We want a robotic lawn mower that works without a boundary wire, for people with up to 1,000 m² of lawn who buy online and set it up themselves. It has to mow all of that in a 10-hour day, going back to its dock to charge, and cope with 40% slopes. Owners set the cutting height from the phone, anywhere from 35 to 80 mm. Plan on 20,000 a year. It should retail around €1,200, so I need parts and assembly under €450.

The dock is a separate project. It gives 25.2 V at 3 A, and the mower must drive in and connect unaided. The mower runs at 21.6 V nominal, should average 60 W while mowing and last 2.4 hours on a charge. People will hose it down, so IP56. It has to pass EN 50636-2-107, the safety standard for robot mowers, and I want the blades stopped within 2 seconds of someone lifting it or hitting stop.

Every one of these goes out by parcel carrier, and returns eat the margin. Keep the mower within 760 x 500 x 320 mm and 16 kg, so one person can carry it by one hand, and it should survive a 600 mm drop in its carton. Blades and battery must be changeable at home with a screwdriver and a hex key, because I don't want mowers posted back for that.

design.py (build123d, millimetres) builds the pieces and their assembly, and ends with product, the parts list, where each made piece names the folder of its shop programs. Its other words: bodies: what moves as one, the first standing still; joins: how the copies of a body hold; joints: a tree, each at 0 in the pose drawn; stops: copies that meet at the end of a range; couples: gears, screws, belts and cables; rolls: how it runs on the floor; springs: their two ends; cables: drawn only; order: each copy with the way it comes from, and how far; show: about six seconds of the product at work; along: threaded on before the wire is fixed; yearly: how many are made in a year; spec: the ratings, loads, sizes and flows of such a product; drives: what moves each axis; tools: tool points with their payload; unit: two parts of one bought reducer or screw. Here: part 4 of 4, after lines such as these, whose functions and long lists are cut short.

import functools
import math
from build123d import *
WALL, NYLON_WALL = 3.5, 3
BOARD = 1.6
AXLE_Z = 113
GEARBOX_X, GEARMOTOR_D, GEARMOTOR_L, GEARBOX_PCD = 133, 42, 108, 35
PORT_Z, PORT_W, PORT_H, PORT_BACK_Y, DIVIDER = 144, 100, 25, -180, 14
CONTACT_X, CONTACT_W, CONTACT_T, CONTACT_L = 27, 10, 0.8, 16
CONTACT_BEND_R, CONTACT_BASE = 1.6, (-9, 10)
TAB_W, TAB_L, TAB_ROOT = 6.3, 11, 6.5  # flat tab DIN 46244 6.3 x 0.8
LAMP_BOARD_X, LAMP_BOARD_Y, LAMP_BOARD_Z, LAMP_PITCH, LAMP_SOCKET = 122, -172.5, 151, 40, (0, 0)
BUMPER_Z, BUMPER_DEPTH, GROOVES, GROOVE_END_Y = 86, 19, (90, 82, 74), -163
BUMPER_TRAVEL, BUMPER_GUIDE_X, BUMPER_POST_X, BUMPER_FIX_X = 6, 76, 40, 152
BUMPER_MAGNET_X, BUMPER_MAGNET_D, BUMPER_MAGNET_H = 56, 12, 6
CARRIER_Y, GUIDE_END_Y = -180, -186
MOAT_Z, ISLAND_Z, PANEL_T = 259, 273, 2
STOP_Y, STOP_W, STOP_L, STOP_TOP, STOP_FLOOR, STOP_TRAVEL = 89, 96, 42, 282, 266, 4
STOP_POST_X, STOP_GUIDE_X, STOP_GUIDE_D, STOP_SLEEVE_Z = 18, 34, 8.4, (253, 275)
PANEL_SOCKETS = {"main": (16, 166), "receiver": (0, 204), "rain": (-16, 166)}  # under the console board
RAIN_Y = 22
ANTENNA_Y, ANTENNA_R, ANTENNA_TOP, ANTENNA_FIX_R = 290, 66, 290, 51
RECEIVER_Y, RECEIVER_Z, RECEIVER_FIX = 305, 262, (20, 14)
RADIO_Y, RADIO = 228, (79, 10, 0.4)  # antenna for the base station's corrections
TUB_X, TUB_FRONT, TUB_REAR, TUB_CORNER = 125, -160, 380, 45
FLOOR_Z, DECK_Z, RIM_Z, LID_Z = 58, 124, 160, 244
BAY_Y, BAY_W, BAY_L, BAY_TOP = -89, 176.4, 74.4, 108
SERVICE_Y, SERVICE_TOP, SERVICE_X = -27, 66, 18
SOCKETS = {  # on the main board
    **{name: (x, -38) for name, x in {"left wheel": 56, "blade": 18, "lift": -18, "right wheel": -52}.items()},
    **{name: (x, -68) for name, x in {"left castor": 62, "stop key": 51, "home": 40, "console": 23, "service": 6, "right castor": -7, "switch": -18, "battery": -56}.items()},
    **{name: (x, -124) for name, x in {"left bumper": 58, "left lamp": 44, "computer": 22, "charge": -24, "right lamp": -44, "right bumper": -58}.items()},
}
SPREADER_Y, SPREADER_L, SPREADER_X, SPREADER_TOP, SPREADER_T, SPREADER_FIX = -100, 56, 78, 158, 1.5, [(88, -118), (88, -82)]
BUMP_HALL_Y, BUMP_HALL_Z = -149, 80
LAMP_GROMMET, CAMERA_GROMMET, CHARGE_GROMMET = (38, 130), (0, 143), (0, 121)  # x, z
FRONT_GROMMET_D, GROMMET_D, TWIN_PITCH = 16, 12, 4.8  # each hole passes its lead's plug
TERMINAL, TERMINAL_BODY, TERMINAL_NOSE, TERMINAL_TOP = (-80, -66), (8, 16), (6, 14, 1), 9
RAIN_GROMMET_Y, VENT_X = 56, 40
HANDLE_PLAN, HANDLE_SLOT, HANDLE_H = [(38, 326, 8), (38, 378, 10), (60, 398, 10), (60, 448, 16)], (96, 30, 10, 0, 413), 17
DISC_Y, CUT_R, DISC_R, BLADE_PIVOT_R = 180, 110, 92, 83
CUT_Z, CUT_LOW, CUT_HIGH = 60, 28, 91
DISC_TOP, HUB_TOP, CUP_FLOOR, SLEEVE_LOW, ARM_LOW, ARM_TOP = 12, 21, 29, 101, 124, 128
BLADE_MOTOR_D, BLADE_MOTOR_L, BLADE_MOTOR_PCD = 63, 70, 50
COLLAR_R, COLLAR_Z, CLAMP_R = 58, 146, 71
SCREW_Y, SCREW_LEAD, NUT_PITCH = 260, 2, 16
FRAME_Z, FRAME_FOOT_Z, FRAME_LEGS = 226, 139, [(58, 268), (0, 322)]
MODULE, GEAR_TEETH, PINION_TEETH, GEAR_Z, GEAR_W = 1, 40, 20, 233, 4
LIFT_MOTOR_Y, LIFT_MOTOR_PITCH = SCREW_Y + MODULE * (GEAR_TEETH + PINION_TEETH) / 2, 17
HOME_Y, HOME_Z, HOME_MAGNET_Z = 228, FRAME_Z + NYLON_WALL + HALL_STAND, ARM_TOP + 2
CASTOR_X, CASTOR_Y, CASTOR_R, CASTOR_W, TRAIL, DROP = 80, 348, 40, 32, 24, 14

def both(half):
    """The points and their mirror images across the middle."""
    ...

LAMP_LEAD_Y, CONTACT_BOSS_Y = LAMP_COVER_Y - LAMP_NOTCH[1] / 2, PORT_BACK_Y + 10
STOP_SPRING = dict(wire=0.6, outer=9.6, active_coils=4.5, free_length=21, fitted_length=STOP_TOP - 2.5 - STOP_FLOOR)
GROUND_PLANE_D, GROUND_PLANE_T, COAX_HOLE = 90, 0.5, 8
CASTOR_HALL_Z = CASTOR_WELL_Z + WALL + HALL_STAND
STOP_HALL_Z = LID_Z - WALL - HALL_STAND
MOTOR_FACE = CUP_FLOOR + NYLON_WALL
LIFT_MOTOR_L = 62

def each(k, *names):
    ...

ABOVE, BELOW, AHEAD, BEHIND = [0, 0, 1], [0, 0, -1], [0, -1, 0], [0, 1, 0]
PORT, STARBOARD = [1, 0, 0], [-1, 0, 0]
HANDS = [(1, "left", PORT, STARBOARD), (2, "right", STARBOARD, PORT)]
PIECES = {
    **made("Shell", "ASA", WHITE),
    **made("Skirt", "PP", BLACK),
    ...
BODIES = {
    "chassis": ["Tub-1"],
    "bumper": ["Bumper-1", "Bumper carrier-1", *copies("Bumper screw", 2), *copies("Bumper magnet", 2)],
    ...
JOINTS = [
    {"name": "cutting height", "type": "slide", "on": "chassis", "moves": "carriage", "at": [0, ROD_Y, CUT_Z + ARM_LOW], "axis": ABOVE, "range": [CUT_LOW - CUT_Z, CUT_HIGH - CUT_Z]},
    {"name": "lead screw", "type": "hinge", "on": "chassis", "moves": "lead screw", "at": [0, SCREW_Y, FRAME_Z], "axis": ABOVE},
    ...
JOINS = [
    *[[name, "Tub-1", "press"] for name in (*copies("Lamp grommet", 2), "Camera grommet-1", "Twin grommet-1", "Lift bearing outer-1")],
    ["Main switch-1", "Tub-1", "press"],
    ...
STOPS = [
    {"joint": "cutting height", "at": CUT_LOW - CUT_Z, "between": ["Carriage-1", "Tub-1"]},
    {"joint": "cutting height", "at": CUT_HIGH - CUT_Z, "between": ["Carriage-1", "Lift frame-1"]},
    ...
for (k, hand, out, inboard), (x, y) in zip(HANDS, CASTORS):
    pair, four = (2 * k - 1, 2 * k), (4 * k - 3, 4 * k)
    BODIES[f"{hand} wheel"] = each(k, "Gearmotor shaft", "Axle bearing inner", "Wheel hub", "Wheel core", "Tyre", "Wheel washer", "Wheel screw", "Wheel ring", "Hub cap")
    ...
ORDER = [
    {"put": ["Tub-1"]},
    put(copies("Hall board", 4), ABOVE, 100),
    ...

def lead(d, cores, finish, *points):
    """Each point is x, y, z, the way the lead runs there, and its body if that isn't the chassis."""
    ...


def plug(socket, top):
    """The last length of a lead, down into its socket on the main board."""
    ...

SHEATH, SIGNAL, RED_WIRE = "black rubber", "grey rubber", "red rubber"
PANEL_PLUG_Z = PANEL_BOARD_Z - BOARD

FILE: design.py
# Rails
#   21.6 V (25.2 V full), 9.5 A at the motors' rated loads and 15 A at their peaks: battery, 15 A fuse, main switch's transistor.
#   Motor rail: from that rail through a second transistor, which opens about 2 s after the stop latch has dropped, and is clamped at about 30 V.
#   5 V 3 A, step-down converter fed by battery or dock: vision computer and camera 1.6 A, lamps 0.3 A, RTK receiver 0.2 A, the motors' Hall sensors.
#   3.3 V 0.3 A, regulator: controller, tilt sensor, safety logic, Hall boards, stop board, console board and display.
#   Charging, 25.2 V 3 A from the dock: nose contacts, 5 A fuse, diode, charge transistor, shunt. The controller reads the dock's voltage
#   and current, and charges only between 0 and 45 C by the pack's thermistor, until the current has tapered off.
# Motors: each has one lead with three phases and its digital Hall sensors, on a Micro-Fit plug. The drivers brake by shorting the windings.
#   Wheels 1.8 A rated and 3.5 A peak each, lift 0.2 A and 0.8 A: an MCT8316Z each (8 A peak).
#   Blade 5.1 A and 7 A, and 20 A for the first 0.1 s of braking, which is over within 1 s: a DRV8307 with six 60 V 35 A transistors.
#   The blade takes about 2 A in ordinary grass; its lead also brings a winding thermistor, and above 80 C the controller slows the mower.
# Sensors: each magnet is glued in with the pole that raises its sensor's output. Five Hall boards on three-wire leads switch at 9 mT:
#   castors 56 mT on the ground and 5 hanging, switching 10 down their drop of 14; bumper 7 out and 22 in, switching at 1.7 and 21 N; lift 16 at the top.
#   The camera slows the mower to 0.15 m/s before what it sees, from which it stops within the rest of the bumper's travel.
#   The stop board has a channel under each end of the key, 7 mT up and 19 down; it allows running only between 3 and 10.5 mT.
# Safety, through gates and past the controller:
#   Either stop channel, a lost magnet or a pulled plug drops a latch, which brakes all motors and cuts their rail until the start key is pressed.
#   Both castors hanging for 0.25 s, or a tilt over 35 degrees, brakes the blade. One hanging castor is uneven ground, and only goes to the controller.
#   Bumper and lift home go to the controller, the camera to the vision computer, rain sensor and RTK receiver to the console board.
CABLES = [
    lead(5, 5, RED_WIRE, (*TERMINAL, BAY_TOP + TERMINAL_TOP, ABOVE), (*TERMINAL, 122, ABOVE), (-88, -66, 154, ABOVE), (-72, -67, 170, (16, -1, 0)), *plug("battery", 154)),
    lead(3, 2, RED_WIRE, (-SERVICE_X, SERVICE_Y, SERVICE_TOP + 17, ABOVE), (-10, -24, 120, ABOVE), (-10, -24, 152, ABOVE), (-13, -46, 174, AHEAD), *plug("switch", 152)),
    lead(3.5, 3, SIGNAL, (SERVICE_X, SERVICE_Y, SERVICE_TOP + 14, ABOVE), (8, -24, 120, ABOVE), (8, -24, 152, ABOVE), (7, -46, 174, AHEAD), *plug("service", 152)),
    lead(5, 9, SHEATH, (0, DISC_Y, CUT_Z + MOTOR_FACE + BLADE_MOTOR_L, ABOVE, "carriage"), (0, DISC_Y, 177, ABOVE, "carriage"), (0, DISC_Y - 18, 195, AHEAD, "carriage"),
         (6, DISC_Y - 42, 195, (3, -2, 0), "carriage"), (30, 40, 190, (-3, -2, 0)), (18, -12, 180, AHEAD), *plug("blade", 152)),
    lead(4, 8, SHEATH, (0, LIFT_MOTOR_Y, FRAME_Z - LIFT_MOTOR_L, BELOW), (0, LIFT_MOTOR_Y, 157, BELOW), (-15, LIFT_MOTOR_Y, 142, STARBOARD), (-62, LIFT_MOTOR_Y, 142, STARBOARD),
         (-92, 260, 142, AHEAD), (-92, 110, 142, AHEAD), (-50, 40, 170, (1, -1, 0)), (-20, -12, 180, AHEAD), *plug("lift", 152)),
    lead(2.5, 3, SIGNAL, (0, HOME_Y, HOME_Z + BOARD, ABOVE), (0, HOME_Y, 241, ABOVE), (4, 218, 251, (1, -3, 0)), (20, 172, 238, (1, -3, -1)),
         (56, 120, 218, AHEAD), (40, -36, 194, AHEAD), *plug("home", 160)),
    lead(3, 4, SIGNAL, (0, STOP_Y, STOP_HALL_Z - BOARD, BELOW), (0, STOP_Y, 224, BELOW), (7, 74, 210, (1, -2, 0)), (51, -36, 190, AHEAD), *plug("stop key", 158)),
    lead(4, 8, SIGNAL, (*PANEL_SOCKETS["main"], PANEL_PLUG_Z, BELOW), (*PANEL_SOCKETS["main"], 248, BELOW), (22, 148, 230, (1, -3, 0)), (34, 90, 222, AHEAD), (25, -32, 198, AHEAD), *plug("console", 162)),
    lead(3, 4, SIGNAL, (-8, RECEIVER_Y - RECEIVER_FIX[1] - 4, RECEIVER_Z - 1, AHEAD), (-12, 240, 248, AHEAD), (-3, 215, 245, (1, -3, 0)), (*PANEL_SOCKETS["receiver"], 256, ABOVE), (*PANEL_SOCKETS["receiver"], PANEL_PLUG_Z, ABOVE)),
    lead(1.4, 2, SHEATH, (0, ANTENNA_Y, ISLAND_Z + GROUND_PLANE_T, BELOW), (0, ANTENNA_Y, RECEIVER_Z, BELOW)),
    lead(1.4, 2, SHEATH, (8, RADIO_Y + RADIO[1] / 2, ISLAND_Z - WALL - 1, BEHIND), (8, RECEIVER_Y - RECEIVER_FIX[1] - 4, RECEIVER_Z - 1, BEHIND)),
    lead(2, 2, SIGNAL, (0, RAIN_Y + 7, MOAT_Z - WALL - 1.3, BEHIND), (0, RAIN_GROMMET_Y - 8, MOAT_Z - WALL - 1.3, BEHIND), (0, RAIN_GROMMET_Y, LID_Z + 2, BELOW), (0, RAIN_GROMMET_Y, 236, BELOW),
         (-10, 66, 224, (-1, 1, 0)), (-24, 110, 226, BEHIND), (-17, 150, 232, BEHIND), (*PANEL_SOCKETS["rain"], 250, ABOVE), (*PANEL_SOCKETS["rain"], PANEL_PLUG_Z, ABOVE)),
    lead(3.5, 4, SHEATH, (0, -175, 184, BELOW), (0, -175, 154, BELOW), (0, -164, CAMERA_GROMMET[1], BEHIND), (0, -152, CAMERA_GROMMET[1], BEHIND), (0, -141, 153, ABOVE), (0, -130, 163, BEHIND), (0, SPREADER_Y - 25, 163, BEHIND)),
    lead(3.5, 6, RED_WIRE, (22, SPREADER_Y - 25, 162, AHEAD), (22, -132, 162, AHEAD), (22, -144, 150, BELOW), *plug("computer", 125)),
]
for _, hand, (s, _, _), inboard in HANDS:
    (lamp_x, lamp_z), charge_z, tab_x, bump_x = LAMP_GROMMET, CHARGE_GROMMET[1], CONTACT_X + CONTACT_BASE[1] - CONTACT_T / 2, BUMPER_MAGNET_X
    CABLES += [
        lead(5, 8, SHEATH, (s * (GEARBOX_X - GEARMOTOR_L), 6, AXLE_Z, inboard), (s * 8, 6, AXLE_Z + 17, ABOVE), (s * 8, 6, 146, ABOVE), (s * 30, -16, 174, (s, -1, 0)), *plug(f"{hand} wheel", 146)),
        lead(2.5, 3, SIGNAL, (s * CASTOR_X, CASTOR_Y, CASTOR_HALL_Z + BOARD, ABOVE), (s * CASTOR_X, CASTOR_Y, 191, ABOVE), (s * 86, 335, 205, (s, -2, 0)), (s * 104, 240, 142, AHEAD),
             (s * 104, 80, 142, AHEAD), (SOCKETS[f"{hand} castor"][0] + s * 14, -40, 186, (-s, -2, 0)), *plug(f"{hand} castor", 156)),
        lead(2.5, 3, SIGNAL, (s * bump_x, BUMP_HALL_Y, BUMP_HALL_Z + BOARD, ABOVE), (s * bump_x, BUMP_HALL_Y, 136, ABOVE), (s * 57, -136.5, 148.5, BEHIND), *plug(f"{hand} bumper", 136)),
        lead(2.5, 2, SIGNAL, (s * LAMP_BOARD_X, LAMP_LEAD_Y, LAMP_BOARD_Z, BELOW), (s * LAMP_BOARD_X, LAMP_LEAD_Y, 141, BELOW), (s * 110, -168, 130, inboard), (s * 70, -170, 130, inboard), (s * 47, -173, lamp_z, inboard),
             (s * lamp_x, -164, lamp_z, BEHIND), (s * lamp_x, -152, lamp_z, BEHIND), (s * 42, -134, 144, BEHIND), *plug(f"{hand} lamp", 134)),
        lead(2.5, 1, RED_WIRE if s > 0 else SHEATH, (s * tab_x, PORT_BACK_Y + TAB_L - 4, PORT_Z - TAB_W / 2, BELOW), (s * 28, -173, 128, (-s, 0, -1)), (s * 12, -173, charge_z, inboard),
             (s * TWIN_PITCH / 2, -164, charge_z, BEHIND), (s * TWIN_PITCH / 2, -151, charge_z, BEHIND), (s * 2 - 10, -142, 134, (-1, 0, 2)), (SOCKETS["charge"][0] + s * 2 + 2, -132, 148, (-1, 3, 0)), *plug("charge", 138)),
    ]

product = {
    "name": "Wire-free robotic lawn mower",
    "yearly": 20000,
    "pieces": PIECES,
    "bodies": BODIES,
    "joins": JOINS,
    "joints": JOINTS,
    "stops": STOPS,
    "couples": [
        {"follows": "lead screw", "drive": "cutting height", "ratio": -360 / SCREW_LEAD, "between": ["Lead screw-1", "Lead nut-1"], "unit": True},
        {"follows": "lift rotor", "drive": "lead screw", "ratio": -GEAR_TEETH / PINION_TEETH, "between": ["Lift pinion-1", "Lift gear-1"]},
    ],
    "drives": [
        *[{"joint": f"{hand} wheel", "by": each(k, "Gearmotor", "Gearmotor shaft"), "rated": 4.5, "peak": 9, "speed": 240} for k, hand, _, _ in HANDS],
        {"joint": "cutting height", "by": ["Lift motor-1", "Lift motor shaft-1"], "rated": 100, "peak": 200, "speed": 4},
        {"joint": "blade disc", "by": ["Blade motor-1", "Blade motor shaft-1"], "rated": 0.3, "peak": 0.42, "speed": 16800},
    ],
    "tools": [{"on": "Blade disc-1", "at": [0, DISC_Y, CUT_Z], "payload_kg": 0}],
    "rolls": {"along": AHEAD, "wheels": [[f"{hand} {wheel}", f"{tyre}-{k}"] for wheel, tyre in (("wheel", "Tyre"), ("castor wheel", "Castor tyre")) for k, hand, _, _ in HANDS]},
    "springs": [
        *[{"copy": f"Bumper spring-{k}", "from": ["chassis", [x, TUB_FRONT, z]], "to": ["bumper", [x, CARRIER_Y, z]]} for k, (x, z) in enumerate(both([(BUMPER_GUIDE_X, BUMPER_Z)]), 1)],
        *[{"copy": f"Stop spring-{k}", "from": ["chassis", [x, y, STOP_FLOOR]], "to": ["stop key", [x, y, STOP_FLOOR + STOP_SPRING["fitted_length"]]]} for k, (x, y) in enumerate(both([(STOP_POST_X, STOP_Y)]), 1)],
        {"copy": "Bellows-1", "from": ["chassis", [0, DISC_Y, COLLAR_Z]], "to": ["carriage", [0, DISC_Y, CUT_Z + CUP_FLOOR]]},
    ],
    "cables": CABLES,
    "order": ORDER,
    "show": [
        {"move": {"cutting height": CUT_HIGH - CUT_Z}, "seconds": 0.8},
        {"move": {"cutting height": -20, "blade disc": 720}, "seconds": 1.2},
        {"move": {"roll": 700, "blade disc": 4320}, "seconds": 2.5, "steady": True},
        {"move": {"bumper": BUMPER_TRAVEL}, "seconds": 0.3},
        {"move": {"roll": 450, "bumper": 0, "blade disc": 5760}, "seconds": 1.2},
        {"move": {"stop key": STOP_TRAVEL}, "seconds": 0.3},
        {"move": {"stop key": 0, "cutting height": 0}, "seconds": 0.6},
    ],
    "spec": {"size": [None, 683, 290], "grams": 14000, "volts": 21.6, "watts": 60, "ip": 56, "run_hours": 2.4,
             "loads": [{"on": "Handle-1", "newtons": 140, "way": BEHIND, "at": [0, HANDLE_SLOT[4] + HANDLE_SLOT[1] / 2, DECK_Z - HANDLE_H / 2]}]},
}
